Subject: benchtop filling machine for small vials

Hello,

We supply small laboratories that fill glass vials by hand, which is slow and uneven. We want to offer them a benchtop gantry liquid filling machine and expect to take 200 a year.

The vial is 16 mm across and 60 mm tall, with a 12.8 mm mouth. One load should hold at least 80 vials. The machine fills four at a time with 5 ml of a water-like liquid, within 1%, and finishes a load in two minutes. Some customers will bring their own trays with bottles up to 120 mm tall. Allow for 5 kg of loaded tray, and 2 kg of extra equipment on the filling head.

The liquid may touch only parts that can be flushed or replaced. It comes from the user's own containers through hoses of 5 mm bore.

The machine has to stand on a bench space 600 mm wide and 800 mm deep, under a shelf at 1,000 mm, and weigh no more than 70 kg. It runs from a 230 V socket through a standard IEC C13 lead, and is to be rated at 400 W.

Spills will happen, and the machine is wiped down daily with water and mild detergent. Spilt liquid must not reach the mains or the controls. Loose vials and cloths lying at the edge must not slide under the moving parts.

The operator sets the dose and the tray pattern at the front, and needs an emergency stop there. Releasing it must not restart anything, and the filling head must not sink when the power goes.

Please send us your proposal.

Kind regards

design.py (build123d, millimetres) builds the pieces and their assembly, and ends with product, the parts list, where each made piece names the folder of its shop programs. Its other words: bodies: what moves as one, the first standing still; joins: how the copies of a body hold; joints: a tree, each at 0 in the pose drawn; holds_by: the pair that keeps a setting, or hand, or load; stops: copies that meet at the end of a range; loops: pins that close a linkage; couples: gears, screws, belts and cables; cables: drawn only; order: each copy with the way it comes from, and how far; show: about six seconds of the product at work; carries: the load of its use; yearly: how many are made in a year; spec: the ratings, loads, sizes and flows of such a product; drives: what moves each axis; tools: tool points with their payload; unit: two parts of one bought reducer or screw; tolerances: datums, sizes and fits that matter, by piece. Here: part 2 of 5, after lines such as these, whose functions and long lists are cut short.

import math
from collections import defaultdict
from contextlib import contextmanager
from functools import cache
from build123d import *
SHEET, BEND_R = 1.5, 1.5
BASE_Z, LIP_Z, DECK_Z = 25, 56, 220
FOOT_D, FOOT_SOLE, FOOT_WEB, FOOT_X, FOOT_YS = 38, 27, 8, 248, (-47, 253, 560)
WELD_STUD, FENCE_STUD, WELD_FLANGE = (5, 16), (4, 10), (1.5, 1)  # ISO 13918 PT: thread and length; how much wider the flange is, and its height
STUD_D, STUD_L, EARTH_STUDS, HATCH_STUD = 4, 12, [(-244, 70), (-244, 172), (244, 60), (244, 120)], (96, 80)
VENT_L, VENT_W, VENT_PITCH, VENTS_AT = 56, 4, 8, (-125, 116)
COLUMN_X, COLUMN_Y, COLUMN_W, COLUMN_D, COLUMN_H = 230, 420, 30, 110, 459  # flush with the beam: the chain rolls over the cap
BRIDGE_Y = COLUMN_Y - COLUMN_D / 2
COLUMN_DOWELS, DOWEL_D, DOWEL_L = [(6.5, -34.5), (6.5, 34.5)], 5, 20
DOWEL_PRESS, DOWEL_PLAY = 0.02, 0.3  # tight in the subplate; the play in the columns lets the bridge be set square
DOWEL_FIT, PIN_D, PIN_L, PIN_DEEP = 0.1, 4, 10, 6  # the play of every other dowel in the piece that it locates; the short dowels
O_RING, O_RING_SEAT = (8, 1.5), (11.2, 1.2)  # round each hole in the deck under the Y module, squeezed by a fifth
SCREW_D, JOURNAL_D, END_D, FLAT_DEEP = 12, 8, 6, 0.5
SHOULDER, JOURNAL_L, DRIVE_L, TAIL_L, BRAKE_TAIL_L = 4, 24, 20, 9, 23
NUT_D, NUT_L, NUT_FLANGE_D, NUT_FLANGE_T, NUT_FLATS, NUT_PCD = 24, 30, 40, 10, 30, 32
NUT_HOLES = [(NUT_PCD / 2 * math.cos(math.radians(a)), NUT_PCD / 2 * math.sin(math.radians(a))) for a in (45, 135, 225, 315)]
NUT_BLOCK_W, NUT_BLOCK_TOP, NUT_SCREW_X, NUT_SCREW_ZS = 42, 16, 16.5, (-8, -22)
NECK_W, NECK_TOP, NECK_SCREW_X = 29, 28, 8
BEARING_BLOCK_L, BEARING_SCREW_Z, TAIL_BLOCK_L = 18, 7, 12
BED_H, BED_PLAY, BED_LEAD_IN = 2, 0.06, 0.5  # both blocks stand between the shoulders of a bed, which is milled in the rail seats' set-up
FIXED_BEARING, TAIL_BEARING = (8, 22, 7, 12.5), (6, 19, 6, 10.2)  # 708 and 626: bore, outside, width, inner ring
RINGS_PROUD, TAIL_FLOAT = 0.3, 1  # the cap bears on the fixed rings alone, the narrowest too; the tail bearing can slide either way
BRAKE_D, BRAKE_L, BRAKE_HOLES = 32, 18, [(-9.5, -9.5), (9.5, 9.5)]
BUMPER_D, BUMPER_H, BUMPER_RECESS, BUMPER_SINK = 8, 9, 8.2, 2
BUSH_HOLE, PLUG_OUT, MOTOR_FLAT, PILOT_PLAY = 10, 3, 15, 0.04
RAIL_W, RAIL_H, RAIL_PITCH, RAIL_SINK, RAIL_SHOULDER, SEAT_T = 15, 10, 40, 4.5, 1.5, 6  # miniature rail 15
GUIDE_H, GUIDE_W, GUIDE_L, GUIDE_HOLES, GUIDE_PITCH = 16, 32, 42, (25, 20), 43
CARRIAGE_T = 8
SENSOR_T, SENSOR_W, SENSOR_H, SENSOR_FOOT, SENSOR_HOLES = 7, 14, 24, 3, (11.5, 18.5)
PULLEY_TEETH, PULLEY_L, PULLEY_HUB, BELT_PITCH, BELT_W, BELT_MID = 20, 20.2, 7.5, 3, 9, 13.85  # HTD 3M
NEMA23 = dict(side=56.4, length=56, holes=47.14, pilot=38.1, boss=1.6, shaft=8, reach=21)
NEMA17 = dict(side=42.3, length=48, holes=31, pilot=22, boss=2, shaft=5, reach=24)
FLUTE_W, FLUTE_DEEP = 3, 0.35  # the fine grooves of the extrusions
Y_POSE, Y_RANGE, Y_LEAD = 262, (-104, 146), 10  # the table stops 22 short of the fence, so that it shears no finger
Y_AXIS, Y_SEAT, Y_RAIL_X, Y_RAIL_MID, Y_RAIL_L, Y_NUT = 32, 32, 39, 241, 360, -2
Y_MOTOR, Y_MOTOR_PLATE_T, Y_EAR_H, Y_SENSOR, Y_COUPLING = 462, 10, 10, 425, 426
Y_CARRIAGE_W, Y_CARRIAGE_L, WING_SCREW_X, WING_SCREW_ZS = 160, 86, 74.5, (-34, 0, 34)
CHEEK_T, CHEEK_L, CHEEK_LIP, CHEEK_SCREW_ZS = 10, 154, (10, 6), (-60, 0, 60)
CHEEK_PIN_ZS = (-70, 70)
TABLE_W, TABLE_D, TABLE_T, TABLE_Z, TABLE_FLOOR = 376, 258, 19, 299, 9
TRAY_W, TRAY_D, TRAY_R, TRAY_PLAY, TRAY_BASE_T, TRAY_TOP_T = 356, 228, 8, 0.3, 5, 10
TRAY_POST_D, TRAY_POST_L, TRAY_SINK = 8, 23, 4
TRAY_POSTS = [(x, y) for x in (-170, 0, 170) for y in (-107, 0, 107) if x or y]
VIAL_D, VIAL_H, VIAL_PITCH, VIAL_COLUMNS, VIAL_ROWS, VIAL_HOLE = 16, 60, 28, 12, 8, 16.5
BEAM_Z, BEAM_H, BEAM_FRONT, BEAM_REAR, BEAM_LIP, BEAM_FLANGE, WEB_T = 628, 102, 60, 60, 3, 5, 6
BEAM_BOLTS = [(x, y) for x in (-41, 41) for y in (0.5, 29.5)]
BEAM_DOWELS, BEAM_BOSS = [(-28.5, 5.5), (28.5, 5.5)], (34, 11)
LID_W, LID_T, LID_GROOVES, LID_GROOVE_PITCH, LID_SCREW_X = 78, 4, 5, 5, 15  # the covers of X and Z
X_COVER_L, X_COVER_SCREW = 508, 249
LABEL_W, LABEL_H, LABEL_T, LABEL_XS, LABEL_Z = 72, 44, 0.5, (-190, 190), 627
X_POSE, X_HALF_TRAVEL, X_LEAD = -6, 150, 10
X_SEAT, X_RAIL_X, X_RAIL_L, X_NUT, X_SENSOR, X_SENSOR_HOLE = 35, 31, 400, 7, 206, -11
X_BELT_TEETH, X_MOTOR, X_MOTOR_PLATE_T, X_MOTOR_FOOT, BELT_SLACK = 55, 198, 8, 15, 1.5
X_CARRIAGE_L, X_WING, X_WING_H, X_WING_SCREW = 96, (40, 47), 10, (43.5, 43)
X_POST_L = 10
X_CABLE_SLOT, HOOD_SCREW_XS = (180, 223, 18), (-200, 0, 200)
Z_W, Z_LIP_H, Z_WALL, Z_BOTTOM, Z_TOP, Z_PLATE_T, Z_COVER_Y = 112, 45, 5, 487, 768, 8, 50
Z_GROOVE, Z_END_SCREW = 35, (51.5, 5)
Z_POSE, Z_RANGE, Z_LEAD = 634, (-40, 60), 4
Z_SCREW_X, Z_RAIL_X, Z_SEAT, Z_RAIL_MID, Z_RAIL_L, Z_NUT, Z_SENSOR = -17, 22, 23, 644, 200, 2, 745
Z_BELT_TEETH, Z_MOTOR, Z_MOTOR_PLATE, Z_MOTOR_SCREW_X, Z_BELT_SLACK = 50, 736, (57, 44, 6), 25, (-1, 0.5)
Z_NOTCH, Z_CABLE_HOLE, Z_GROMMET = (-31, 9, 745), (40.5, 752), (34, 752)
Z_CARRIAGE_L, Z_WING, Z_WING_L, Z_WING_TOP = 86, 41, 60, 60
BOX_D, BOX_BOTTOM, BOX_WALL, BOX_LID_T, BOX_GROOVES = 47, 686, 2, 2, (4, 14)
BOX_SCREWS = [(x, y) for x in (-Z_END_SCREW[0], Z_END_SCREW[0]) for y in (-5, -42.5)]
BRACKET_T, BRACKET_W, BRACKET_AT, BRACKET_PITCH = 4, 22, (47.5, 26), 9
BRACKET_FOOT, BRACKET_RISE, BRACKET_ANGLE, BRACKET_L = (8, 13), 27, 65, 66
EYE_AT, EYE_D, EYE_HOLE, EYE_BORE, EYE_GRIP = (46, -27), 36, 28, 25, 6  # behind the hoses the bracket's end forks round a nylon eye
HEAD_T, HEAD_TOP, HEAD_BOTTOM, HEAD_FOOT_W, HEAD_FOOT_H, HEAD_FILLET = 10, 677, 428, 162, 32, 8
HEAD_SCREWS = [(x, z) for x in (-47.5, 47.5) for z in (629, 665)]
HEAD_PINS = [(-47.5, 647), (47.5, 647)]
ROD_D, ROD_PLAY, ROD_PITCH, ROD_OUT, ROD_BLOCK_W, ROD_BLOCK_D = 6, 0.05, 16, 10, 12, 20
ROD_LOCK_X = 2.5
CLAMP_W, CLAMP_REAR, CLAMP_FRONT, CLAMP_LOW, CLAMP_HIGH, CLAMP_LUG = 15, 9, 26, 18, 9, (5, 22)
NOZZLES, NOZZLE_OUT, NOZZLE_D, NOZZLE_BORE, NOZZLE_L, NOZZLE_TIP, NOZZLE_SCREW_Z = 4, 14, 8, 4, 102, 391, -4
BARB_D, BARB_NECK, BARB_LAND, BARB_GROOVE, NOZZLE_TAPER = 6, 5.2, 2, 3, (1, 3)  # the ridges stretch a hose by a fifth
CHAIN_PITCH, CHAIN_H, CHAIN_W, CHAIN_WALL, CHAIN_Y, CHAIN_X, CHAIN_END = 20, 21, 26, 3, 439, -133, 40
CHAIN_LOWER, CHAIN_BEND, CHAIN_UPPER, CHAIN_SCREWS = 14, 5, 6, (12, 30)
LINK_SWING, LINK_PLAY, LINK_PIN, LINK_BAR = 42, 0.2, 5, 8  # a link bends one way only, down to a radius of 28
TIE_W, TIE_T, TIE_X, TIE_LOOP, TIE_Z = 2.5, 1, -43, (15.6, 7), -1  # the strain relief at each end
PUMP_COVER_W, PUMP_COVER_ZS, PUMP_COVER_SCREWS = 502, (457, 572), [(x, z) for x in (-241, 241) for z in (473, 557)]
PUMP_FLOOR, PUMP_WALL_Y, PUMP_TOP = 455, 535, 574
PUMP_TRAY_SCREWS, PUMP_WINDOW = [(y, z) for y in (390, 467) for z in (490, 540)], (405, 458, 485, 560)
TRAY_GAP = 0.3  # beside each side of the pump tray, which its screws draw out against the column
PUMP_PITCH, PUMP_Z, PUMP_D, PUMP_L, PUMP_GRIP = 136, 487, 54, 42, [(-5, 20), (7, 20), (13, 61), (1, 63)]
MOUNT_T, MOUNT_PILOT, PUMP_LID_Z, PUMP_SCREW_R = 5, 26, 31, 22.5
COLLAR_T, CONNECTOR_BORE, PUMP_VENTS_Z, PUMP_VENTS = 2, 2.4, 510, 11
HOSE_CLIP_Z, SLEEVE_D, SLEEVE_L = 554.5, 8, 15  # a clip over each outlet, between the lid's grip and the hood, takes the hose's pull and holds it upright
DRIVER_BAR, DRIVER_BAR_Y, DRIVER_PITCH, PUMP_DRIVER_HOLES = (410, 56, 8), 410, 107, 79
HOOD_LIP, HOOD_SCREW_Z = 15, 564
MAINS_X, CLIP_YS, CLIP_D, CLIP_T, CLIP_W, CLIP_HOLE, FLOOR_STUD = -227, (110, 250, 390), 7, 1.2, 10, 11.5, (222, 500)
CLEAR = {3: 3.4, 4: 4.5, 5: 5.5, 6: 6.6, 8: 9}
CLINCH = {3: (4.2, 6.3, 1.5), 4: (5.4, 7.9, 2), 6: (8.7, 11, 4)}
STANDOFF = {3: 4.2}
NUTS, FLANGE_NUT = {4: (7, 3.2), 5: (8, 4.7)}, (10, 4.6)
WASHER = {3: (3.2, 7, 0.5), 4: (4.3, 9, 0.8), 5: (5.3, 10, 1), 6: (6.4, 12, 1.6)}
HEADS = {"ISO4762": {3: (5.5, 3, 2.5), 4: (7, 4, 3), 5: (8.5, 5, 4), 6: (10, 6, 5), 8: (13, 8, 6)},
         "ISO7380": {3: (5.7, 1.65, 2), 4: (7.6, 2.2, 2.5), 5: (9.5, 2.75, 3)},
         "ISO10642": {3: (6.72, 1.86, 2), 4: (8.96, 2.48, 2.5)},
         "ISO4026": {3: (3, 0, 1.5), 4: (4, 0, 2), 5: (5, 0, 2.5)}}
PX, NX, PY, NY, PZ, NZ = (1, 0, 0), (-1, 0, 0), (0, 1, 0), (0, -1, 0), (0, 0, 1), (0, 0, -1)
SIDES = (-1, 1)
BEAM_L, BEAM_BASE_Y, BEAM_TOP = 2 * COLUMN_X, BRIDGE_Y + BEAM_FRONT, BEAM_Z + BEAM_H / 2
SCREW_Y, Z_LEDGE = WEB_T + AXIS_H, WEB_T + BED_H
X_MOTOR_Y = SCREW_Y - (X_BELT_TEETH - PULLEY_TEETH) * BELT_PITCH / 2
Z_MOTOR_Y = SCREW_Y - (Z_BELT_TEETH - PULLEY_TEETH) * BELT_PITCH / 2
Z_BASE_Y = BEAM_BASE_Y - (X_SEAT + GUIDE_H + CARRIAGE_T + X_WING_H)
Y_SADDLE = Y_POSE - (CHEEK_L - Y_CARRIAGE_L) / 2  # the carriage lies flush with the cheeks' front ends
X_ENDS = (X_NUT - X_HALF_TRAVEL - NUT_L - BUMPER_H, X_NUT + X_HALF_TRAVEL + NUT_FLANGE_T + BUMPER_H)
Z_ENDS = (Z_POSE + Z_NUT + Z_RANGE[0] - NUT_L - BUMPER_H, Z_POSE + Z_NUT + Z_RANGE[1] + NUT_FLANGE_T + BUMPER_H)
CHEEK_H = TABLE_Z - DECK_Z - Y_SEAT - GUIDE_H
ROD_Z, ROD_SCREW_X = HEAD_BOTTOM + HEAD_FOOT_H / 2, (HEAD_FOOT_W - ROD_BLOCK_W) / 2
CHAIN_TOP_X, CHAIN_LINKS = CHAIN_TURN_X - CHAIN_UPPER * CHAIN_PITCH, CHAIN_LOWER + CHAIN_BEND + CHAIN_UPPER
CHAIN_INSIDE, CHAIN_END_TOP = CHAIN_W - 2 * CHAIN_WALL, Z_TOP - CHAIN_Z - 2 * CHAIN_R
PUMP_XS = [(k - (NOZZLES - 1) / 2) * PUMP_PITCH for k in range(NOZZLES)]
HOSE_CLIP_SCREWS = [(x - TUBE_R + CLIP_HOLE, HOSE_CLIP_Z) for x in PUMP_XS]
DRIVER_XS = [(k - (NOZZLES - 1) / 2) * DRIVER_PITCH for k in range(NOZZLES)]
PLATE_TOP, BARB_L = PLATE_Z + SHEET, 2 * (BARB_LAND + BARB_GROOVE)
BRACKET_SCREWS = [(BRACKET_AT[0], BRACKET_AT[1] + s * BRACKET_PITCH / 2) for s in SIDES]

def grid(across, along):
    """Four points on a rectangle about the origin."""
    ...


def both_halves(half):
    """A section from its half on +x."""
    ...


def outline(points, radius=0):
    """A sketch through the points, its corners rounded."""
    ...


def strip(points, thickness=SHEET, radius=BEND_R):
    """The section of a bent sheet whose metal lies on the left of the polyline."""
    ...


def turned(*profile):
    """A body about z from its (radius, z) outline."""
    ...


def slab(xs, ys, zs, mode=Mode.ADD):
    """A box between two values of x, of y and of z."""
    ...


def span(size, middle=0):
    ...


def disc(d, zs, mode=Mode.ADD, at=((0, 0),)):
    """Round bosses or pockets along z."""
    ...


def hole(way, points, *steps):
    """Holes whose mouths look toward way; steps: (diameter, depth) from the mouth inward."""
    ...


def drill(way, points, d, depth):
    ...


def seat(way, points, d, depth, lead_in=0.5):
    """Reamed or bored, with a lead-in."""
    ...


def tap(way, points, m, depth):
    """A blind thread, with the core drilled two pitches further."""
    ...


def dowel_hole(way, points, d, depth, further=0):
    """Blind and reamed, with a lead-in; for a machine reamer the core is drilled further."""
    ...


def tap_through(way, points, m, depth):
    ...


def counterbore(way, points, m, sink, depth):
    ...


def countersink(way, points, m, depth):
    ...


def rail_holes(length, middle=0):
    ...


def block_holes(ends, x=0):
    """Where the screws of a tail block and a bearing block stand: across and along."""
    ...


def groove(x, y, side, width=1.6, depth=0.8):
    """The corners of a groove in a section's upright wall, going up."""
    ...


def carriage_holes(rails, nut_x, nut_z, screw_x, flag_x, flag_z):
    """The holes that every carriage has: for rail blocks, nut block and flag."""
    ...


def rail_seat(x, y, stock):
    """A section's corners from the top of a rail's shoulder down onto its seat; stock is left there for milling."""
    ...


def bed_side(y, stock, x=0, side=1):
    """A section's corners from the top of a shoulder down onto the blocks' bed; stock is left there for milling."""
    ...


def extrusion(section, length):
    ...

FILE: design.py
def motor_seat(thickness):
    """Pilot and threads of a NEMA 23 motor that seats on z = 0."""
    seat(NZ, [(0, 0, 0)], NEMA23["pilot"] + PILOT_PLAY, thickness)
    tap_through(NZ, [(x, y, 0) for x, y in grid(NEMA23["holes"], NEMA23["holes"])], 5, thickness)


def make_y_motor_plate():
    """Hangs in the floor's window by two ears on the rail seats, between the rails' shoulders, which centre it on the screw."""
    reach, high = Y_RAIL_X + (RAIL_W - BED_PLAY) / 2, Y_EAR_H
    side, low = 27.5, Y_SEAT - Y_AXIS
    half = [(side, -28.5), (side, low), (reach, low), (reach, low + high), (side, low + high), (side, 28.5)]
    with BuildPart() as plate:
        with BuildSketch() as face:
            add(outline(both_halves(half)))
            fillet([v for v in face.vertices() if abs(v.X) < reach - 1 or v.Y > low + 1], 3)
            chamfer([v for v in face.vertices() if abs(v.X) > reach - 1 and v.Y < low + 1], BED_LEAD_IN)
        extrude(amount=Y_MOTOR_PLATE_T)
        motor_seat(Y_MOTOR_PLATE_T)
        drill(PY, [(s * Y_RAIL_X, low + high, Y_MOTOR_PLATE_T / 2) for s in SIDES], CLEAR[4], high)
    return plate.part


def make_y_carriage():
    """Reaches through both side slots to the cheeks."""
    with BuildPart() as carriage:
        slab(span(Y_CARRIAGE_W), (0, CARRIAGE_T), span(Y_CARRIAGE_L))
        carriage_holes((-Y_RAIL_X, Y_RAIL_X), 0, Y_NUT, NUT_SCREW_X, Y_RAIL_X, Y_CARRIAGE_L / 2)
        drill(PY, [(s * WING_SCREW_X, CARRIAGE_T, z) for s in SIDES for z in WING_SCREW_ZS], CLEAR[4], CARRIAGE_T)
    return carriage.part


def make_cheek():
    """Hooks under the carriage's wing, whose edge squares it, and carries the table; its holes serve either side. Origin: in the corner of the hook."""
    reach, thick = CHEEK_LIP
    threads = sorted({s * (Y_SADDLE - Y_POSE + z) for s in SIDES for z in WING_SCREW_ZS})
    with BuildPart() as cheek:
        slab((0, CHEEK_T), (-thick, CHEEK_H), span(CHEEK_L))
        slab((-reach, 0), (-thick, 0), span(CHEEK_L))
        tap_through(NY, [(WING_SCREW_X - Y_CARRIAGE_W / 2, -thick, z) for z in threads], 4, thick)
        tap(PY, [(CHEEK_T / 2, CHEEK_H, z) for z in CHEEK_SCREW_ZS], 5, 10)
        dowel_hole(PY, [(CHEEK_T / 2, CHEEK_H, z) for z in CHEEK_PIN_ZS], PIN_D - DOWEL_PRESS, PIN_DEEP)
    return cheek.part


TABLE_SCREWS = [(s * (Y_CARRIAGE_W + CHEEK_T) / 2, y) for s in SIDES for y in CHEEK_SCREW_ZS]
TABLE_PINS = [((Y_CARRIAGE_W + CHEEK_T) / 2, y) for y in CHEEK_PIN_ZS]


def make_table():
    """Its rim locates the tray."""
    with BuildPart() as table:
        slab(span(TABLE_W), span(TABLE_D), (0, TABLE_T))
        with BuildSketch(Plane.XY.offset(TABLE_T)):
            RectangleRounded(TRAY_W + 2 * TRAY_PLAY, TRAY_D + 2 * TRAY_PLAY, TRAY_R + TRAY_PLAY)
        extrude(amount=TABLE_FLOOR - TABLE_T, mode=Mode.SUBTRACT)
        chamfer(table.faces().sort_by(Axis.Z)[-1].inner_wires()[0].edges(), 1)
        counterbore(PZ, [(x, y, TABLE_FLOOR) for x, y in TABLE_SCREWS], 5, 5.4, TABLE_FLOOR)
        dowel_hole(NZ, [(x, y, 0) for x, y in TABLE_PINS], PIN_D + DOWEL_FIT, PIN_L - PIN_DEEP + 1)
    return table.part


def make_tray_base():
    with BuildPart() as base:
        with BuildSketch():
            RectangleRounded(TRAY_W, TRAY_D, TRAY_R)
        extrude(amount=TRAY_BASE_T)
        countersink(NZ, [(x, y, 0) for x, y in TRAY_POSTS], 4, TRAY_BASE_T)
    return base.part


def make_tray_top():
    with BuildPart() as top:
        with BuildSketch():
            RectangleRounded(TRAY_W, TRAY_D, TRAY_R)
            with GridLocations(VIAL_PITCH, VIAL_PITCH, VIAL_COLUMNS, VIAL_ROWS):
                Circle(VIAL_HOLE / 2, mode=Mode.SUBTRACT)
        extrude(amount=TRAY_TOP_T)
        counterbore(PZ, [(x, y, TRAY_TOP_T) for x, y in TRAY_POSTS], 4, TRAY_SINK, TRAY_TOP_T)
    return top.part


def make_tray_post():
    with BuildPart() as post:
        disc(TRAY_POST_D, (0, TRAY_POST_L))
        chamfer(post.edges().filter_by(GeomType.CIRCLE), 0.3)
        tap(NZ, [(0, 0, 0)], 4, 8.5)
        tap(PZ, [(0, 0, TRAY_POST_L)], 4, 8.5)
    return post.part


# ---------------------------------------------------------------- X module

def beam_section(stock=0):
    """Rails and screw lie ahead of the web, motor and cables behind it."""
    side, inner, flange = BEAM_H / 2, X_RAIL_X - RAIL_W / 2 - 1, BEAM_H / 2 - BEAM_FLANGE
    half = [(35, 0), (35, -5), (flange, -5), (flange, 8 - BEAM_REAR), (side - 9, 8 - BEAM_REAR), (side - 9, -BEAM_REAR), (side, -BEAM_REAR),
            (side, BEAM_FRONT - 1), (side - 1, BEAM_FRONT), (side - BEAM_LIP, BEAM_FRONT), (side - BEAM_LIP, X_SEAT + RAIL_SHOULDER),
            *rail_seat(X_RAIL_X, X_SEAT, stock), (inner, WEB_T + BED_H), *bed_side(WEB_T, stock)]
    void = [(inner + 4, BEAM_BOSS[1]), BEAM_BOSS, (BEAM_BOSS[0], WEB_T), (side - 4, WEB_T), (side - 4, X_SEAT - 12), (35.5, X_SEAT - 12),
            (35.5, X_SEAT - SEAT_T), (inner + 4, X_SEAT - SEAT_T)]
    return both_halves(half), [void, [(-x, y) for x, y in void]]


BELT_WINDOW = [(-14, X_MOTOR + X_MOTOR_PLATE_T - 1), (14, X_MOTOR + X_MOTOR_PLATE_T - 1), (14, BEAM_L / 2 + 15), (-14, BEAM_L / 2 + 15)]
X_MOTOR_FEET = [(X_MOTOR_Y + s * X_MOTOR_FOOT / 2, X_MOTOR + X_MOTOR_PLATE_T / 2) for s in SIDES]


def make_beam():
    side, chain = BEAM_H / 2, BEAM_BASE_Y - CHAIN_Y
    on_seats = [(s * X_RAIL_X, z) for s in SIDES for z in rail_holes(X_RAIL_L)] + [(-X_RAIL_X, -X_SENSOR - z) for z in SENSOR_HOLES]
    with BuildPart() as beam:
        outer, voids = beam_section()
        extrude(outline(outer), BEAM_L / 2, both=True)
        for void in voids:
            extrude(outline(void), BEAM_L / 2, both=True, mode=Mode.SUBTRACT)
        extrude(Plane.XZ * outline(BELT_WINDOW, 7), -WEB_T, mode=Mode.SUBTRACT)
        tap_through(PY, [(x, X_SEAT, z) for x, z in on_seats], 3, SEAT_T)
        tap_through(PY, [(x, WEB_T, z) for x, z in block_holes(X_ENDS)], 4, WEB_T)
        drill(PY, [(X_SENSOR_HOLE, WEB_T, -X_SENSOR - SENSOR_T / 2)], BUSH_HOLE, WEB_T)
        with BuildSketch(Plane.YZ.offset(side)):  # slots in the lower flange tension the belt
            with Locations(*X_MOTOR_FEET):
                SlotCenterToCenter(2 * BELT_SLACK, CLEAR[4])
        extrude(amount=-BEAM_FLANGE, mode=Mode.SUBTRACT)
        with BuildSketch(Plane.YZ.offset(-side)):  # the chain's cables go down through the upper flange
            with Locations((chain - 1, sum(X_CABLE_SLOT[:2]) / 2)):
                RectangleRounded(X_CABLE_SLOT[2], X_CABLE_SLOT[1] - X_CABLE_SLOT[0], 4)
        extrude(amount=BEAM_FLANGE, mode=Mode.SUBTRACT)
        tap_through(NX, [(-side, chain, z - CHAIN_X) for z in CHAIN_SCREWS], 4, BEAM_FLANGE)
        tap(NY, [(4.5 - side, -BEAM_REAR, z) for z in HOOD_SCREW_XS], 3, 5.5)
        for s in SIDES:
            tap((0, 0, s), [(x, y, s * BEAM_L / 2) for x, y in BEAM_BOLTS], 6, 15)
            dowel_hole((0, 0, s), [(x, y, s * BEAM_L / 2) for x, y in BEAM_DOWELS], DOWEL_D - DOWEL_PRESS, DOWEL_L / 2)
    return beam.part


def lid_section():
    """The cover of X and Z: bevelled edges and five fine grooves."""
    top = []
    for k in range(LID_GROOVES):
        x = ((LID_GROOVES - 1) / 2 - k) * LID_GROOVE_PITCH
        top += [(x + FLUTE_W / 2, LID_T), (x, LID_T - FLUTE_DEEP), (x - FLUTE_W / 2, LID_T)]
    side = LID_W / 2
    return [(-side, 0), (side, 0), (side, 1.6), (side - 8, LID_T), *top, (8 - side, LID_T), (-side, 1.6)], []


def lid(length, screws_apart):
    with BuildPart() as cover:
        extrude(outline(lid_section()[0]), length / 2, both=True)
        drill(PY, [(x, LID_T, z) for x, z in grid(2 * LID_SCREW_X, screws_apart)], CLEAR[4], LID_T)
    return cover.part


def make_x_cover():
    return lid(X_COVER_L, 2 * X_COVER_SCREW)


def make_x_carriage():
    """Six posts pass the cover's edges: four carry the Z module and two locate it."""
    inner, outer = X_WING
    end, top = X_CARRIAGE_L / 2, CARRIAGE_T + X_WING_H
    with BuildPart() as carriage:
        slab(span(2 * outer), (0, CARRIAGE_T), span(X_CARRIAGE_L))
        with BuildSketch(Plane.XZ.offset(-CARRIAGE_T)), GridLocations(2 * outer, end - X_POST_L / 2, 2, 2):  # sinks the outer screw heads
            RectangleRounded(2 * (outer - inner) + 1, end - 1.5 * X_POST_L - 2, 3.5)
        extrude(amount=3.5, mode=Mode.SUBTRACT)
        for s in SIDES:
            for k in (-1, 0, 1):
                slab((s * inner, s * outer), (CARRIAGE_T, top), span(X_POST_L, k * (end - X_POST_L / 2)))
        dowel_hole(PY, [(s * X_WING_SCREW[0], top, 0) for s in SIDES], PIN_D - DOWEL_PRESS, PIN_DEEP, further=1)
        carriage_holes((-X_RAIL_X, X_RAIL_X), 0, X_NUT, NECK_SCREW_X, -X_RAIL_X, -end)
        tap(PY, [(x, top, z) for x, z in grid(2 * X_WING_SCREW[0], 2 * X_WING_SCREW[1])], 4, 11.5)
    return carriage.part


def make_x_motor_plate():
    """Stands on the beam's lower flange."""
    side, foot = 28, BEAM_H / 2 - BEAM_FLANGE
    with BuildPart() as plate:
        extrude(outline([(-29, -side), (29, -side), (foot, -14), (foot, 14), (29, side), (-29, side)], 2), X_MOTOR_PLATE_T)
        motor_seat(X_MOTOR_PLATE_T)
        tap(PX, [(foot, s * X_MOTOR_FOOT / 2, X_MOTOR_PLATE_T / 2) for s in SIDES], 4, 12)
    return plate.part


# ---------------------------------------------------------------- Z module and head

def z_section(stock=0):
    side, inner, outer = Z_W / 2, Z_RAIL_X - RAIL_W / 2 - 1, Z_RAIL_X + RAIL_W / 2 + 3
    wall = [(side, 0), *groove(side, Z_GROOVE, 1), (side, Z_LIP_H - 1), (side - 1, Z_LIP_H), (side - Z_WALL, Z_LIP_H),
            (side - Z_WALL, 10), (side - 9, 10)]
    pedestal = [(side - 9, WEB_T), (outer, WEB_T), (outer, Z_SEAT + RAIL_SHOULDER), *rail_seat(Z_RAIL_X, Z_SEAT, stock)]
    bed = [(inner, Z_LEDGE), *bed_side(WEB_T, stock, Z_SCREW_X), *bed_side(WEB_T, stock, Z_SCREW_X, -1)[::-1], (9 - side, Z_LEDGE)]
    void = [(inner + 4, WEB_T), (outer - 4, WEB_T), (outer - 4, Z_SEAT - SEAT_T), (inner + 4, Z_SEAT - SEAT_T)]
    return [*wall, *pedestal, *bed, *((-x, y) for x, y in wall[::-1])], [void]


Z_MOUNTS = [(x, BEAM_Z + z) for z, x in grid(2 * X_WING_SCREW[0], 2 * X_WING_SCREW[1])]
Z_PINS = [(0, BEAM_Z + s * X_WING_SCREW[0]) for s in SIDES]
Z_MOTOR_SCREWS = [(Z_SCREW_X + s * Z_MOTOR_SCREW_X, Z_MOTOR + Z_MOTOR_PLATE[2] / 2) for s in SIDES]
Z_WINDOW = [(x, z - Z_BOTTOM) for x, z in ((Z_NOTCH[0], Z_NOTCH[2]), (Z_NOTCH[1], Z_NOTCH[2]), (Z_NOTCH[1], Z_TOP + 15), (Z_NOTCH[0], Z_TOP + 15))]


def make_z_body():
    length = Z_TOP - Z_BOTTOM
    on_seat = rail_holes(Z_RAIL_L, Z_RAIL_MID) + [Z_SENSOR + z for z in SENSOR_HOLES]
    with BuildPart() as body:
        extrusion(z_section(), length)
        extrude(Plane.XZ * outline(Z_WINDOW, 4), -Z_LEDGE, mode=Mode.SUBTRACT)  # the belt's way
        tap_through(PY, [(Z_RAIL_X, Z_SEAT, z - Z_BOTTOM) for z in on_seat], 3, SEAT_T)
        tap_through(PY, [(x, WEB_T, z - Z_BOTTOM) for x, z in block_holes(Z_ENDS, Z_SCREW_X)], 4, WEB_T)
        for points, d in ((Z_MOUNTS, CLEAR[4]), (Z_MOTOR_SCREWS, CLEAR[3]), ([Z_CABLE_HOLE], BUSH_HOLE)):
            drill(NY, [(x, 0, z - Z_BOTTOM) for x, z in points], d, Z_LEDGE)
        seat(NY, [(x, 0, z - Z_BOTTOM) for x, z in Z_PINS], PIN_D + DOWEL_FIT, WEB_T, 0.3)
        for way, z in ((NZ, 0), (PZ, length)):
            tap(way, [(s * Z_END_SCREW[0], Z_END_SCREW[1], z) for s in SIDES], 3, 9)
    return body.part


def make_z_cover():
    return lid(Z_TOP - Z_BOTTOM + 2 * Z_PLATE_T, Z_TOP - Z_BOTTOM + Z_PLATE_T)


def box_section():
    side = Z_W / 2
    half = [(side, -BOX_D), *(p for y in BOX_GROOVES[::-1] for p in groove(side, -y, 1, 2.4)), (side, 0), (side - 9, 0), (side - 9, -9.5),
            (side - 4, -9.5), (side - 4, 9 - BOX_D), (side - 9, 9 - BOX_D), (side - 9, BOX_WALL - BOX_D)]
    return both_halves(half), []


def make_motor_box():
    length = Z_TOP - BOX_BOTTOM
    with BuildPart() as box:
        extrusion(box_section(), length)
        drill(NY, [(Z_GROMMET[0], -BOX_D, Z_GROMMET[1] - BOX_BOTTOM)], 20, BOX_WALL)
        for way, z in ((NZ, 0), (PZ, length)):
            tap(way, [(x, y, z) for x, y in BOX_SCREWS], 3, 9)
    return box.part


def make_box_lid():
    with BuildPart() as plate:
        slab(span(Z_W), (-BOX_D, 0), (0, BOX_LID_T))
        drill(NZ, [(x, y, 0) for x, y in BOX_SCREWS], CLEAR[3], BOX_LID_T)
    return plate.part


def z_end_holes(way, z):
    counterbore(way, [(s * Z_END_SCREW[0], Z_END_SCREW[1], z) for s in SIDES], 3, 3.5, Z_PLATE_T)
    tap(PY, [(s * LID_SCREW_X, Z_COVER_Y, Z_PLATE_T / 2) for s in SIDES], 4, 8)


def make_z_bottom_plate():
    with BuildPart() as plate:
        slab(span(Z_W), (0, Z_COVER_Y), (0, Z_PLATE_T))
        z_end_holes(NZ, 0)
    return plate.part


CHAIN_TOP_SCREWS = [(X_POSE - CHAIN_TOP_X + x, Z_BASE_Y - CHAIN_Y) for x in CHAIN_SCREWS]


def make_z_top_plate():
    """Closes module and motor box; its tab carries the chain's moving end."""
    tab, reach = X_POSE - CHAIN_TOP_X, Z_BASE_Y - CHAIN_Y - CHAIN_W / 2
    with BuildPart() as plate:
        with BuildSketch() as plan:
            with Locations((0, -BOX_D)):
                Rectangle(Z_W, BOX_D + Z_COVER_Y, align=(Align.CENTER, Align.MIN))
            with Locations((tab, reach)):
                Rectangle(CHAIN_END, -reach, align=(Align.MIN, Align.MIN))
            fillet([v for v in plan.vertices() if v.Y < 0 and abs(v.X) < Z_W / 2 - 1], 7)
        extrude(amount=Z_PLATE_T)
        z_end_holes(PZ, Z_PLATE_T)
        counterbore(PZ, [(x, y, Z_PLATE_T) for x, y in BOX_SCREWS], 3, 3.5, Z_PLATE_T)
        counterbore(PZ, [(x, y, Z_PLATE_T) for x, y in CHAIN_TOP_SCREWS], 4, 4, Z_PLATE_T)
        tap_through(PZ, [(x, y, Z_PLATE_T) for x, y in BRACKET_SCREWS], 4, Z_PLATE_T)
    return plate.part


def make_z_motor_plate():
    """The motor slides in its slots to tension the belt. Origin: on the motor's face."""
    (wide, deep, thick), (tight, slack) = Z_MOTOR_PLATE, Z_BELT_SLACK
    with BuildPart() as plate:
        with BuildSketch():
            with Locations((0, -Z_MOTOR_Y)):
                Rectangle(wide, deep, align=(Align.CENTER, Align.MAX))
            with Locations((0, (tight + slack) / 2)):
                SlotCenterToCenter(slack - tight, NEMA17["pilot"] + 0.2, rotation=90, mode=Mode.SUBTRACT)
                with Locations(*grid(NEMA17["holes"], NEMA17["holes"])):
                    SlotCenterToCenter(slack - tight, CLEAR[3], rotation=90, mode=Mode.SUBTRACT)
        extrude(amount=thick)
        tap(PY, [(s * Z_MOTOR_SCREW_X, -Z_MOTOR_Y, thick / 2) for s in SIDES], 3, 9.5)
    return plate.part


def make_z_carriage():
    """Its wings rise past the cover and lie flush with the module's sides."""
    low, end = Z_SEAT + GUIDE_H, Z_CARRIAGE_L / 2
    top, inside = Z_WING_TOP - low, Z_W / 2 - Z_WALL - 1
    with BuildPart() as carriage:
        slab(span(2 * inside), (0, CARRIAGE_T), span(Z_CARRIAGE_L))
        for s in SIDES:
            slab((s * Z_WING, s * Z_W / 2), (CARRIAGE_T, top), (end - Z_WING_L, end))
        carriage_holes((Z_RAIL_X,), Z_SCREW_X, Z_NUT, NUT_SCREW_X, Z_RAIL_X, end)
        tap(PY, [(x, top, z - Z_POSE) for x, z in HEAD_SCREWS], 5, 9)
        dowel_hole(PY, [(x, top, z - Z_POSE) for x, z in HEAD_PINS], PIN_D - DOWEL_PRESS, PIN_DEEP, further=1)
    return carriage.part

def make_head_plate():
    """Origin: the middle of its lower edge, on its rear face."""
    foot, top = HEAD_FOOT_W / 2, HEAD_TOP - HEAD_BOTTOM
    with BuildPart() as plate:
        with BuildSketch() as face:
            add(outline(both_halves([(foot, 0), (foot, HEAD_FOOT_H), (Z_W / 2, HEAD_FOOT_H), (Z_W / 2, top)])))
            fillet([v for v in face.vertices() if v.Y < top - 1 and abs(v.X) < foot - 1], HEAD_FILLET)
        extrude(amount=HEAD_T)
        counterbore(PZ, [(x, z - HEAD_BOTTOM, HEAD_T) for x, z in HEAD_SCREWS], 5, 5.4, HEAD_T)
        dowel_hole(NZ, [(x, z - HEAD_BOTTOM, 0) for x, z in HEAD_PINS], PIN_D + DOWEL_FIT, PIN_L - PIN_DEEP + 1)
        tap_through(PZ, [(x, HEAD_FOOT_H / 2 + y, HEAD_T) for x, y in grid(2 * ROD_SCREW_X, ROD_PITCH)], 3, HEAD_T)
    return plate.part


def make_rod_block():
    """Two screws pass through block and rods into the head plate; a set screw takes up each rod's play. Origin: between the rods."""
    with BuildPart() as block:
        slab(span(ROD_BLOCK_W), (ROD_OUT - ROD_BLOCK_D, ROD_OUT), span(HEAD_FOOT_H))
        chamfer(block.edges().filter_by(Axis.Y), 1.5)
        seat(PX, [(ROD_BLOCK_W / 2, 0, s * ROD_PITCH / 2) for s in SIDES], ROD_D, ROD_BLOCK_W, 0.3)
        counterbore(NY, [(0, ROD_OUT - ROD_BLOCK_D, s * ROD_PITCH / 2) for s in SIDES], 3, 3.2, ROD_BLOCK_D)
        for s in SIDES:
            tap_through((0, 0, s), [(ROD_LOCK_X, 0, s * HEAD_FOOT_H / 2)], 3, (HEAD_FOOT_H - ROD_PITCH) / 2)
    return block.part


def make_nozzle_rod():
    with BuildPart() as rod:
        disc(ROD_D - ROD_PLAY, span(HEAD_FOOT_W))
        chamfer(rod.edges().filter_by(GeomType.CIRCLE), 0.5)
        drill(PY, [(0, ROD_D / 2, s * ROD_SCREW_X) for s in SIDES], CLEAR[3], ROD_D)
    return rod.part


def make_nozzle_clamp():
    """One set screw locks it on the upper rod, one locks the nozzle. Origin: between the rods."""
    lug, top = CLAMP_LUG
    with BuildPart() as clamp:
        slab(span(CLAMP_W), (-CLAMP_FRONT, CLAMP_REAR), (-CLAMP_LOW, CLAMP_HIGH))
        slab(span(CLAMP_W), (-lug, CLAMP_REAR), (0, top))
        seat(PX, [(CLAMP_W / 2, 0, s * ROD_PITCH / 2) for s in SIDES], ROD_D, CLAMP_W, 0.3)
        seat(PZ, [(0, -NOZZLE_OUT, CLAMP_HIGH)], NOZZLE_D + 0.1, CLAMP_LOW + CLAMP_HIGH, 0.4)
        tap_through(PZ, [(0, 0, top)], 4, top - ROD_PITCH / 2)
        tap_through(NY, [(0, -CLAMP_FRONT, NOZZLE_SCREW_Z)], 5, CLAMP_FRONT - NOZZLE_OUT)
    return clamp.part


def barb_profile(shoulder, way=1, ridge_d=BARB_D, neck_d=BARB_NECK):
    """Radius and height of the two ridges that hold a hose, from the shoulder outward."""
    r, neck, profile = ridge_d / 2, neck_d / 2, []
    for start in (0, BARB_L / 2):
        profile += [(neck, start), (neck, start + BARB_GROOVE), (r, start + BARB_GROOVE), (r, start + BARB_L / 2)]
    return [(radius, shoulder + way * z) for radius, z in (*profile[:-1], (r, BARB_L - 0.5), (r - 0.5, BARB_L))]


def make_nozzle():
    r, bore, shoulder = NOZZLE_D / 2, NOZZLE_BORE / 2, NOZZLE_L - BARB_L
    with BuildPart() as nozzle:
        revolve(Plane.XZ * outline([(bore, 0), (r - NOZZLE_TAPER[0], 0), (r, NOZZLE_TAPER[1]), (r, shoulder), *barb_profile(shoulder), (bore, NOZZLE_L)]), Axis.Z)
    return nozzle.part


def make_hose_bracket():
    """Its eye carries the hoses clear of the Z top and takes them along with the carriage. Origin: between its screws."""
    heel, toe = BRACKET_FOOT
    knee = toe + BRACKET_RISE / math.tan(math.radians(BRACKET_ANGLE))
    with BuildPart() as bracket:
        extrude(Plane.XZ * strip([(-heel, 0), (toe, 0), (knee, BRACKET_RISE), (BRACKET_L, BRACKET_RISE)], BRACKET_T, BRACKET_T), BRACKET_W / 2, both=True)
        with BuildSketch(Plane.XY.offset(BRACKET_RISE)):
            with Locations(EYE_AT):
                Circle(EYE_D / 2)
                Rectangle(BRACKET_W, -EYE_AT[1], align=(Align.CENTER, Align.MIN))
                Circle(EYE_HOLE / 2, mode=Mode.SUBTRACT)
                with Locations((0, -EYE_GRIP)):  # the fork reaches past the eye's middle
                    Rectangle(EYE_D, EYE_D, align=(Align.CENTER, Align.MAX), mode=Mode.SUBTRACT)
        extrude(amount=BRACKET_T)
        drill(NZ, [(0, y, 0) for y in span(BRACKET_PITCH)], CLEAR[4], BRACKET_T)
    return bracket.part


# ---------------------------------------------------------------- pump housing

def make_pump_cover():
    low, high = PUMP_COVER_ZS
    with BuildPart() as cover:
        with BuildSketch():
            RectangleRounded(PUMP_COVER_W, high - low, 4, align=(Align.CENTER, Align.MIN))
            with Locations(*[(x, z - low) for x, z in PUMP_COVER_SCREWS]):
                Circle(CLEAR[5] / 2, mode=Mode.SUBTRACT)
        extrude(amount=SHEET)
    return cover.part


def make_pump_tray():
    """Floor, sides and the vented wall that carries the pumps. Origin: under the middle of that wall."""
    high, bend, front = PUMP_TOP - PUMP_FLOOR, SHEET + BEND_R, BRIDGE_Y + 0.5 - PUMP_WALL_Y
    (y0, y1, z0, z1), side = PUMP_WINDOW, COLUMN_X - TRAY_GAP
    with BuildPart() as tray:
        extrude(Plane.XZ.offset(bend + 1) * strip([(-side, high), (-side, 0), (side, 0), (side, high)]), -front - bend - 1)
        extrude(Plane.YZ * strip([(-bend - 2, 0), (0, 0), (0, high - 2)]), side - bend - 1, both=True)
        with BuildSketch(Plane.YZ):
            with Locations(((y0 + y1) / 2 - PUMP_WALL_Y, (z0 + z1) / 2 - PUMP_FLOOR)):
                RectangleRounded(y1 - y0, z1 - z0, 8)
            with Locations(*[(y - PUMP_WALL_Y, z - PUMP_FLOOR) for y, z in PUMP_TRAY_SCREWS]):
                Circle(CLEAR[4] / 2)
        extrude(amount=COLUMN_X, both=True, mode=Mode.SUBTRACT)
        with BuildSketch(Plane.XZ):
            with Locations(*[(x, PUMP_Z - PUMP_FLOOR) for x in PUMP_XS]):
                Circle(MOUNT_PILOT / 2 + 0.2)
                with Locations(*grid(NEMA17["holes"], NEMA17["holes"])):
                    Circle(CLEAR[3] / 2)
            with Locations(*[(x, HOOD_SCREW_Z - PUMP_FLOOR) for x in HOOD_SCREW_XS]):
                Circle(CLINCH[3][0] / 2)
            with Locations(*[(x, z - PUMP_FLOOR) for x, z in HOSE_CLIP_SCREWS]):
                Circle(CLINCH[4][0] / 2)
            with Locations((0, PUMP_VENTS_Z - PUMP_FLOOR)), GridLocations(PUMP_PITCH, VENT_PITCH, NOZZLES - 1, PUMP_VENTS):
                SlotOverall(VENT_L, VENT_W)
        extrude(amount=SHEET, mode=Mode.SUBTRACT)
        drill(NZ, [(x, DRIVER_BAR_Y - PUMP_WALL_Y, 0) for x in DRIVER_XS], CLEAR[6], SHEET)
    return tray.part


def make_hood():
    """Closes the beam's rear and the pump housing's top. Origin: on the rear plane of the beam."""
    deep, high = PUMP_WALL_Y - BEAM_BASE_Y - BEAM_REAR, BEAM_TOP - PUMP_TOP
    with BuildPart() as hood:
        extrude(Plane.YZ * strip([(0, high), (0, 0), (deep, 0), (deep, -HOOD_LIP)]), COLUMN_X - 0.5, both=True)
        drill(NY, [(x, 0, high - 4.5) for x in HOOD_SCREW_XS] + [(x, deep, HOOD_SCREW_Z - PUMP_TOP) for x in HOOD_SCREW_XS], CLEAR[3], SHEET)
    return hood.part


PUMP_DRIVER_SCREWS = [x + s * PUMP_DRIVER_HOLES / 2 for x in DRIVER_XS for s in SIDES]


def make_driver_bar():
    """Carries the pump drivers and spreads their heat."""
    length, width, thick = DRIVER_BAR
    with BuildPart() as bar:
        slab(span(length), span(width), (0, thick))
        tap_through(PZ, [(x, 0, thick) for x in DRIVER_XS], 6, thick)
        tap_through(PZ, [(x, 0, thick) for x in PUMP_DRIVER_SCREWS], 3, thick)
    return bar.part


# ---------------------------------------------------------------- bought parts

def hexagon(across_flats, zs, mode=Mode.ADD):
    with BuildSketch(Plane.XY.offset(zs[0])) as section:
        RegularPolygon(across_flats / 2, 6, major_radius=False)
    extrude(section.sketch, zs[1] - zs[0], mode=mode)


def shaft_flat(d, zs):
    """The flat on +x of a shaft."""
    slab((d / 2 - FLAT_DEEP, d), span(d), zs, Mode.SUBTRACT)


def make_screw(standard, m, length):
    head, high, key = HEADS[standard][m]
    r, top = m / 2, high if standard in ("ISO4762", "ISO7380") else 0
    crown = {"ISO4762": [(r, 0), (head / 2, 0), (head / 2, 0.9 * high), (0.45 * head, high)],
             "ISO7380": [(r, 0), (head / 2, 0), (head / 2, 0.15 * high), (0.45 * head, 0.45 * high), (0.35 * head, 0.8 * high), (0.6 * key, high)],
             "ISO10642": [(r, -high), (head / 2, 0)], "ISO4026": [(r, 0)]}[standard]
    with BuildPart() as screw:
        revolve(Plane.XZ * outline([(0, -length), (0.78 * r, -length), (r, 0.12 * m - length), *crown, (0, top)]), Axis.Z)
        hexagon(key, (top - (0.55 * high or key), top), Mode.SUBTRACT)
    return screw.part


def ring(bore, outside, zs):
    with BuildPart() as body:
        disc(outside, zs)
        disc(bore, zs, Mode.SUBTRACT)
    return body.part


def make_clinch_nut(m):
    shank, body, high = CLINCH[m]
    with BuildPart() as nut:
        disc(body, (0, high))
        disc(shank, (-0.9, 0))
        disc(m, (-0.9, high), Mode.SUBTRACT)
    return nut.part


def make_standoff(m, length):
    return ring(m, STANDOFF[m], (0, length))


def make_nut(m):
    flats, high = NUTS[m]
    with BuildPart() as nut:
        hexagon(flats, (0, high))
        disc(m, (0, high), Mode.SUBTRACT)
    return nut.part


def make_locking_nut():
    with BuildPart() as nut:
        hexagon(7, (0, 3.2))
        disc(6.6, (3.2, 5))
        disc(4, (0, 5), Mode.SUBTRACT)
    return nut.part


def make_flange_nut():
    """DIN 6923 M4. The teeth under its flange are left out."""
    flange, high = FLANGE_NUT
    with BuildPart() as nut:
        hexagon(NUTS[4][0], (0, high))
        add(turned((0, 0), (flange / 2, 0), (flange / 2, 0.8), (3, 1.6), (0, 1.6)))
        disc(4, (0, high), Mode.SUBTRACT)
    return nut.part


def make_washer(m):
    bore, outside, thick = WASHER[m]
    return ring(bore, outside, (0, thick))


def make_weld_stud(m, length):
    """Stands on the sheet at z = 0."""
    with BuildPart() as stud:
        disc(m, (0, length))
        disc(m + WELD_FLANGE[0], (0, WELD_FLANGE[1]))
    return stud.part


def make_o_ring():
    bore, cord = O_RING
    with BuildPart() as seal:
        Torus((bore + cord) / 2, cord / 2)
    return seal.part


def make_label_plate():
    """A self-adhesive warning plate; its print is left off."""
    with BuildPart() as plate:
        with BuildSketch():
            RectangleRounded(LABEL_W, LABEL_H, 3)
        extrude(amount=LABEL_T)
    return plate.part


def make_p_clip(d):
    """Round the mains cores or a hose, which run along y over the origin."""
    middle = d / 2 + CLIP_T
    with BuildPart() as clip:
        with BuildSketch(Plane.XZ), Locations((0, middle)):
            Circle(middle)
            with Locations((0, -middle)):
                Rectangle(CLIP_HOLE + CLIP_W / 2, 2 * CLIP_T, align=(Align.MIN, Align.MIN))
            Circle(d / 2, mode=Mode.SUBTRACT)
        extrude(amount=CLIP_W / 2, both=True)
        drill(NZ, [(CLIP_HOLE, 0, 0)], 4.4, 2 * CLIP_T)
    return clip.part


def make_clip_spacer():
    return ring(WASHER[4][0], SLEEVE_D, (0, SLEEVE_L))


def make_hose_bush():
    """The hoses' eye. It snaps into the bracket's fork, and its head seats on z = 0. The hoses slide on its rounded bore."""
    r, bore = EYE_HOLE / 2, EYE_BORE / 2
    with BuildPart() as bush:
        revolve(Plane.XZ * outline([(bore, 1.5), (r + 1.5, 1.5), (r + 1.5, 0), (r, 0), (r, -BRACKET_T), (r + 0.5, -BRACKET_T),
                                    (r - 0.2, -BRACKET_T - 1.5), (bore, -BRACKET_T - 1.5)]), Axis.Z)
        fillet([edge for edge in bush.edges().filter_by(GeomType.CIRCLE) if edge.radius < bore + 0.1], 1.2)
    return bush.part


def make_tie(wide, high, radius):
    """A cable tie, drawn closed round a bundle that runs along z."""
    with BuildPart() as tie:
        with BuildSketch():
            RectangleRounded(wide + 2 * TIE_T, high + 2 * TIE_T, radius + TIE_T)
            RectangleRounded(wide, high, radius, mode=Mode.SUBTRACT)
        extrude(amount=TIE_W / 2, both=True)
        slab(span(5), (high / 2, high / 2 + 3.6), span(4.7))
    return tie.part


def make_pin(d, length):
    with BuildPart() as pin:
        disc(d, (0, length))
        chamfer(pin.edges().filter_by(GeomType.CIRCLE), 0.1 * d)
    return pin.part


def make_stud():
    with BuildPart() as stud:
        disc(STUD_D, (0, STUD_L))
    return stud.part


def make_earth_lug():
    with BuildPart() as lug:
        disc(8, (0, 0.8))
        slab(span(4), (0, 9), (0, 0.8))
        slab(span(5), (8, 18), (0, 4.5))
        disc(4.3, (0, 0.8), Mode.SUBTRACT)
    return lug.part


def make_foot():
    with BuildPart() as foot:
        revolve(Plane.XZ * outline([(3.3, 0), (FOOT_D / 2, 0), (FOOT_SOLE / 2 + 1, 2 - BASE_Z), (FOOT_SOLE / 2 - 1, -BASE_Z),
                                    (7, -BASE_Z), (7, -FOOT_WEB), (3.3, -FOOT_WEB)]), Axis.Z)
    return foot.part


def make_grommet(panel, bore=15):
    """A smaller bore is pierced through its skin, and stretches round the cable."""
    with BuildPart() as grommet:
        revolve(Plane.XZ * outline([(7.5, 2), (12.5, 2), (12.5, 0), (10, 0), (10, -panel), (12.5, -panel), (12.5, -panel - 2), (7.5, -panel - 2)]), Axis.Z)
        add(ring(bore, 20, (1.2, 2)))
    return grommet.part


def make_cable_bush():
    """Snaps into a module's web."""
    r = BUSH_HOLE / 2
    with BuildPart() as bush:
        revolve(Plane.XZ * outline([(r - 1, 1), (r + 1, 1), (r + 1, 0), (r, 0), (r, -WEB_T), (r + 0.5, -WEB_T), (r - 0.2, -WEB_T - 1), (r - 1, -WEB_T - 1)]), Axis.Z)
    return bush.part


def make_toothed_washer():
    with BuildPart() as washer:
        add(ring(4.3, 8, (0, 0.8)))
        with PolarLocations(4, 8):
            Box(1.6, 1, 2, mode=Mode.SUBTRACT)
    return washer.part


def rail_section(play=0):
    side, waist = RAIL_W / 2 + play, 6.3 + play
    return outline(both_halves([(side, -play), (side, 4.5), (waist, 5.8), (waist, 6.8), (side, 8), (side, RAIL_H - 0.5 + play), (side - 0.5, RAIL_H + play)]))


def make_rail(length):
    with BuildPart() as rail:
        extrude(rail_section(), length / 2, both=True)
        hole(PY, [(0, RAIL_H, z) for z in rail_holes(length)], (6, 0), (6, RAIL_SINK), (3.5, RAIL_SINK), (3.5, RAIL_H))
    return rail.part


def make_rail_block():
    with BuildPart() as block:
        slab(span(GUIDE_W), (4, GUIDE_H), span(26.7))
        slab(span(GUIDE_W - 1), (4, GUIDE_H - 0.6), span(GUIDE_L))
        extrude(rail_section(0.15), GUIDE_L / 2, both=True, mode=Mode.SUBTRACT)
        drill(PY, [(x, GUIDE_H, z) for x, z in grid(*GUIDE_HOLES)], 3, 4)
    return block.part


def make_ball_screw(ends, tail=TAIL_L):
    """Origin: on the bearing block's inner face. The ball thread is drawn plain."""
    end, top = ends[0] - ends[1] - TAIL_BLOCK_L + TAIL_FLOAT + TAIL_BEARING[2], SHOULDER + JOURNAL_L
    clip = end - TAIL_BEARING[2]
    with BuildPart() as screw:
        disc(SCREW_D, (end, SHOULDER))
        chamfer(screw.edges().filter_by(GeomType.CIRCLE), 1)
        disc(JOURNAL_D, (SHOULDER, top))
        disc(END_D, (end - tail, top + DRIVE_L))
        add(ring(5, END_D + 1, (clip - 0.75, clip)), mode=Mode.SUBTRACT)
        shaft_flat(END_D, (top + 1, top + DRIVE_L))
        if tail > TAIL_L:
            shaft_flat(END_D, (end - tail, clip - 2))
    return screw.part


def make_ball_nut():
    with BuildPart() as nut:
        disc(NUT_FLANGE_D, (0, NUT_FLANGE_T))
        slab(span(NUT_FLANGE_D), span(NUT_FLATS), (0, NUT_FLANGE_T), Mode.INTERSECT)
        disc(NUT_D - 0.02, (-NUT_L, 0))
        disc(SCREW_D, (-NUT_L, NUT_FLANGE_T), Mode.SUBTRACT)
        disc(CLEAR[4], (0, NUT_FLANGE_T), Mode.SUBTRACT, NUT_HOLES)
    return nut.part


def make_inner_ring(bearing):
    bore, _, width, shoulder = bearing
    return ring(bore, shoulder, (0, width))


def make_outer_ring(bearing):
    """With its balls and seals."""
    _, outside, width, shoulder = bearing
    with BuildPart() as outer:
        disc(outside, (0, width))
        disc(shoulder + 0.1, (0, width), Mode.SUBTRACT)
        for zs in ((0, 0.3), (width - 0.3, width)):
            disc(outside - 3.5, zs, Mode.SUBTRACT)
    return outer.part


def make_lock_nut():
    with BuildPart() as nut:
        disc(12, (0, 4))
        hexagon(12, (4, 8))
        disc(JOURNAL_D, (0, 8), Mode.SUBTRACT)
    return nut.part


def make_clip():
    with BuildPart() as clip:
        add(ring(5, 11, (0, 0.7)))
        slab(span(4.1), (-6, 0), (0, 0.7), Mode.SUBTRACT)
    return clip.part


def make_bumper():
    with BuildPart() as bumper:
        Cone(BUMPER_D / 2 - 0.65, BUMPER_D / 2, BUMPER_H + BUMPER_SINK, align=(Align.CENTER, Align.CENTER, Align.MAX))
    return bumper.part


def make_coupling():
    """Two slit clamp hubs and the spider between their jaws. The hubs' screws are left out."""
    with BuildPart() as coupling:
        disc(20, (0, 25))
        disc(END_D, (0, 14), Mode.SUBTRACT)
        disc(NEMA23["shaft"], (14, 25), Mode.SUBTRACT)
        with Locations((0, 0, 12.5)), PolarLocations(10, 4, 45):
            Box(1, 4, 9, mode=Mode.SUBTRACT)
        for zs in ((0, 7), (18, 25)):
            slab(span(1), (0, 10), zs, Mode.SUBTRACT)
    return coupling.part


PULLEY_R = PULLEY_TEETH * BELT_PITCH / (2 * math.pi)
BELT_TOOTH = [(-1.1, 0.38), (-0.85, 0.95), (-0.35, 1.5), (0.35, 1.5), (0.85, 0.95), (1.1, 0.38)]  # along, and inside the pitch line


def make_pulley(bore, flanges):
    """The screw's pulley guides the belt by two flanges. The motor's has one, at its hub, so that it slides into the belt."""
    with BuildPart() as pulley:
        disc(14, (0, PULLEY_HUB))
        for z in (PULLEY_HUB, PULLEY_L - 1.2)[:flanges]:
            disc(23, (z, z + 1.2))
        with BuildSketch(Plane.XY.offset(PULLEY_HUB + 1.2)):
            Circle(PULLEY_R - 0.4)
            with PolarLocations(PULLEY_R - 0.6, PULLEY_TEETH):
                RectangleRounded(2.1, 2.1, 0.7, mode=Mode.SUBTRACT)
        extrude(amount=PULLEY_L - PULLEY_HUB - 2.4)
        disc(bore, (0, PULLEY_L), Mode.SUBTRACT)
        drill(PX, [(7, 0, PULLEY_HUB / 2)], 3, 5)
        drill(PY, [(0, 7, PULLEY_HUB / 2)], 3, 5)
    return pulley.part


def make_belt(teeth):
    """Round a pulley at the origin and its twin toward -y."""
    apart, half = (teeth - PULLEY_TEETH) * BELT_PITCH / 2, teeth * BELT_PITCH / 2

    def point(s, inside):
        lap, s = divmod(s, half)
        r, turn = PULLEY_R - inside, max(s - apart, 0) / PULLEY_R
        x, y = r * math.cos(turn), -min(s, apart) - r * math.sin(turn)
        return (-x, -apart - y) if lap % 2 else (x, y)

    with BuildPart() as belt:
        with BuildSketch():
            with Locations((0, -apart / 2)):
                SlotCenterToCenter(apart, 2 * PULLEY_R + 1.6, rotation=90)
            add(outline([point(k * BELT_PITCH + s, inside) for k in range(teeth) for s, inside in BELT_TOOTH]), mode=Mode.SUBTRACT)
        extrude(amount=BELT_W / 2, both=True)
    return belt.part


def motor_socket(size):
    """The mouth of a motor's socket."""
    if size is NEMA23:
        return Plane((0, 12, -size["length"] - 4), x_dir=PX, z_dir=NY).location
    return Plane((size["side"] / 2 + 6, 0, 6 - size["length"]), x_dir=PY, z_dir=PX).location


def make_motor_plug():
    """Four ways; a rib keys it."""
    with BuildPart() as plug:
        slab(span(12), (-2.5, 2), (-5, PLUG_OUT))
        slab(span(2, 3), (2, 3), (-5, PLUG_OUT))
    return plug.part


def make_motor(size):
    """Case, stator and lead socket; the flange's face lies on z = 0."""
    side, length, corners = size["side"], size["length"], grid(size["holes"], size["holes"])
    with BuildPart() as motor:
        slab(span(side), span(side), (-length, 0))
        chamfer(motor.edges().filter_by(Axis.Z), 3.5)
        disc(size["pilot"], (0, size["boss"]))
        disc(side * 0.6 + 0.4, (8 - length, -8), Mode.SUBTRACT)
        disc(size["shaft"] + 0.1, (2 - length, size["boss"]), Mode.SUBTRACT)
        if size is NEMA23:
            for x, y in corners:
                slab(span(14, x * 1.09), span(14, y * 1.09), (-length, -5), Mode.SUBTRACT)
            drill(PZ, [(x, y, 0) for x, y in corners], 5.1, 5)
        else:
            drill(PZ, [(x, y, 0) for x, y in corners], 3, 4.5)
        with Locations(motor_socket(size)):
            slab(span(14), span(8), (-6, 0))
            add(make_motor_plug(), mode=Mode.SUBTRACT)
    return motor.part


def make_motor_rotor(size):
    with BuildPart() as rotor:
        disc(size["shaft"], (2.5 - size["length"], size["reach"]))
        disc(size["side"] * 0.6, (8.1 - size["length"], -8.1))
        shaft_flat(size["shaft"], (size["reach"] - MOTOR_FLAT, size["reach"]))
    return rotor.part


def make_brake():
    """Flange, armature and coil; the flange seats on z = 0."""
    with BuildPart() as brake:
        disc(BRAKE_D, (-BRAKE_L, 0))
        disc(13, (-BRAKE_L, 0), Mode.SUBTRACT)
        disc(22, (-6, -3), Mode.SUBTRACT)
        disc(3.2, (-BRAKE_L, 0), Mode.SUBTRACT, BRAKE_HOLES)
    return brake.part


def make_brake_disc():
    with BuildPart() as rotor:
        disc(21, (-5.9, -3.1))
        disc(11, (-14, -3.1))
        disc(END_D, (-14, -3.1), Mode.SUBTRACT)
        slab((END_D / 2 - FLAT_DEEP, END_D / 2 + 0.5), span(4), (-14, -3.1))
    return rotor.part


def make_sensor():
    with BuildPart() as sensor:
        slab(span(SENSOR_W), (0, SENSOR_H), (0, SENSOR_T))
        slab(span(5), (13, SENSOR_H), (0, SENSOR_T), Mode.SUBTRACT)
        slab(span(8), (0, SENSOR_FOOT), (SENSOR_T, SENSOR_HOLES[1] + 3.5))
        drill(PY, [(0, SENSOR_FOOT, z) for z in SENSOR_HOLES], CLEAR[3], SENSOR_FOOT)
    return sensor.part


def shoulder(x, way, up=1):
    """The end of a side plate at a pivot: square on the outside of the bend, where it stops the chain straight, and cut back on the inside."""
    high = CHAIN_H / 2
    return [(x, -up * high), (x, 0), (x + way * high * math.tan(math.radians(LINK_SWING / 2)), up * high)]


def side_plates(points):
    for s in SIDES:
        extrude(Plane.XZ.offset(s * (CHAIN_W - CHAIN_WALL) / 2) * outline(points), CHAIN_WALL / 2, both=True)


def knuckles(x, pins):
    """Half laps at a pivot: the inner halves have the pins, the outer halves the eyes."""
    room, lap = CHAIN_PITCH - LINK_PLAY, (CHAIN_WALL - LINK_PLAY) / 2
    with Locations(*[Plane((x, s * CHAIN_W / 2, 0), z_dir=(0, s, 0)).location for s in SIDES]):
        disc(room, (lap - CHAIN_WALL, 0) if pins else (-CHAIN_WALL, -lap), Mode.SUBTRACT)
        disc(room - 2 * LINK_PLAY, (-CHAIN_WALL, lap - CHAIN_WALL) if pins else (-lap, 0))
        if pins:
            disc(LINK_PIN, (lap - CHAIN_WALL, -LINK_PLAY))
        else:
            disc(LINK_PIN + LINK_PLAY, (-lap, 0), Mode.SUBTRACT)


def relief_tongue():
    """On an end fitting: the cables are tied down on it."""
    wide, high = TIE_LOOP
    zs = (TIE_Z - high / 2, TIE_Z - high / 2 + 2)
    slab((-CHAIN_END, 4 - CHAIN_END), span(wide), (1 - CHAIN_H / 2, zs[1]))
    slab((TIE_X - 2.5, -CHAIN_END), span(wide - 0.6), zs)
    slab((TIE_X - 4, TIE_X - 2.5), span(wide + 3), zs)


def make_chain_link():
    """Origin: on its eyes; z points into the bend."""
    with BuildPart() as link:
        side_plates(shoulder(0, 1) + shoulder(CHAIN_PITCH, -1)[::-1])
        knuckles(0, pins=False)
        knuckles(CHAIN_PITCH, pins=True)
        for s in SIDES:
            slab(span(LINK_BAR, CHAIN_PITCH / 2), span(CHAIN_INSIDE), (s * (CHAIN_H / 2 - CHAIN_WALL), s * CHAIN_H / 2))
    return link.part


def make_chain_anchor():
    """The fixed end fitting. Origin: on the first pivot."""
    high = CHAIN_H / 2
    with BuildPart() as anchor:
        side_plates([*shoulder(0, -1), (-10, high), (-18, 5), (-28, 5), (-CHAIN_END, -3), (-CHAIN_END, -high)])
        knuckles(0, pins=True)
        slab((-CHAIN_END, (LINK_BAR - CHAIN_PITCH) / 2), span(CHAIN_INSIDE), (-high, CHAIN_WALL - high))
        drill(NZ, [(-x, 0, -high) for x in CHAIN_SCREWS], CLEAR[4], CHAIN_WALL)
        relief_tongue()
    return anchor.part


def make_chain_end():
    """The moving end fitting. Origin: on the last pivot."""
    high, xs = CHAIN_H / 2, (-CHAIN_END, (LINK_BAR - CHAIN_PITCH) / 2)
    with BuildPart() as end:
        side_plates([*shoulder(0, -1, up=-1), (-CHAIN_END, -high), (-CHAIN_END, high)])
        knuckles(0, pins=False)
        slab(xs, span(CHAIN_INSIDE), (-high, CHAIN_WALL - high))
        slab(xs, span(CHAIN_INSIDE), (high - CHAIN_WALL, high))
        slab(xs, span(CHAIN_W), (high, CHAIN_END_TOP))
        drill(PZ, [(-x, 0, CHAIN_END_TOP) for x in CHAIN_SCREWS], 4, CHAIN_END_TOP - high + CHAIN_WALL)
        relief_tongue()
    return end.part


HEAD_FIXINGS, LID_FIXINGS = [(s * PUMP_SCREW_R, 0) for s in SIDES], [(0, s * PUMP_SCREW_R) for s in SIDES]


def make_pump_mount():
    """Stays on the wall with the motor, and centres the head on the motor's pilot; it seats on z = 0."""
    with BuildPart() as mount:
        disc(MOUNT_PILOT, (0.2 - SHEET, MOUNT_T + 3))
        chamfer(mount.edges().filter_by(GeomType.CIRCLE), 0.4)
        disc(PUMP_D, (0, MOUNT_T))
        disc(NEMA17["pilot"] + 0.05, (-SHEET, MOUNT_T + 3), Mode.SUBTRACT)
        countersink(PZ, [(x, y, MOUNT_T) for x, y in grid(NEMA17["holes"], NEMA17["holes"])], 3, MOUNT_T)
        tap_through(PZ, [(x, y, MOUNT_T) for x, y in HEAD_FIXINGS], 3, MOUNT_T)
    return mount.part
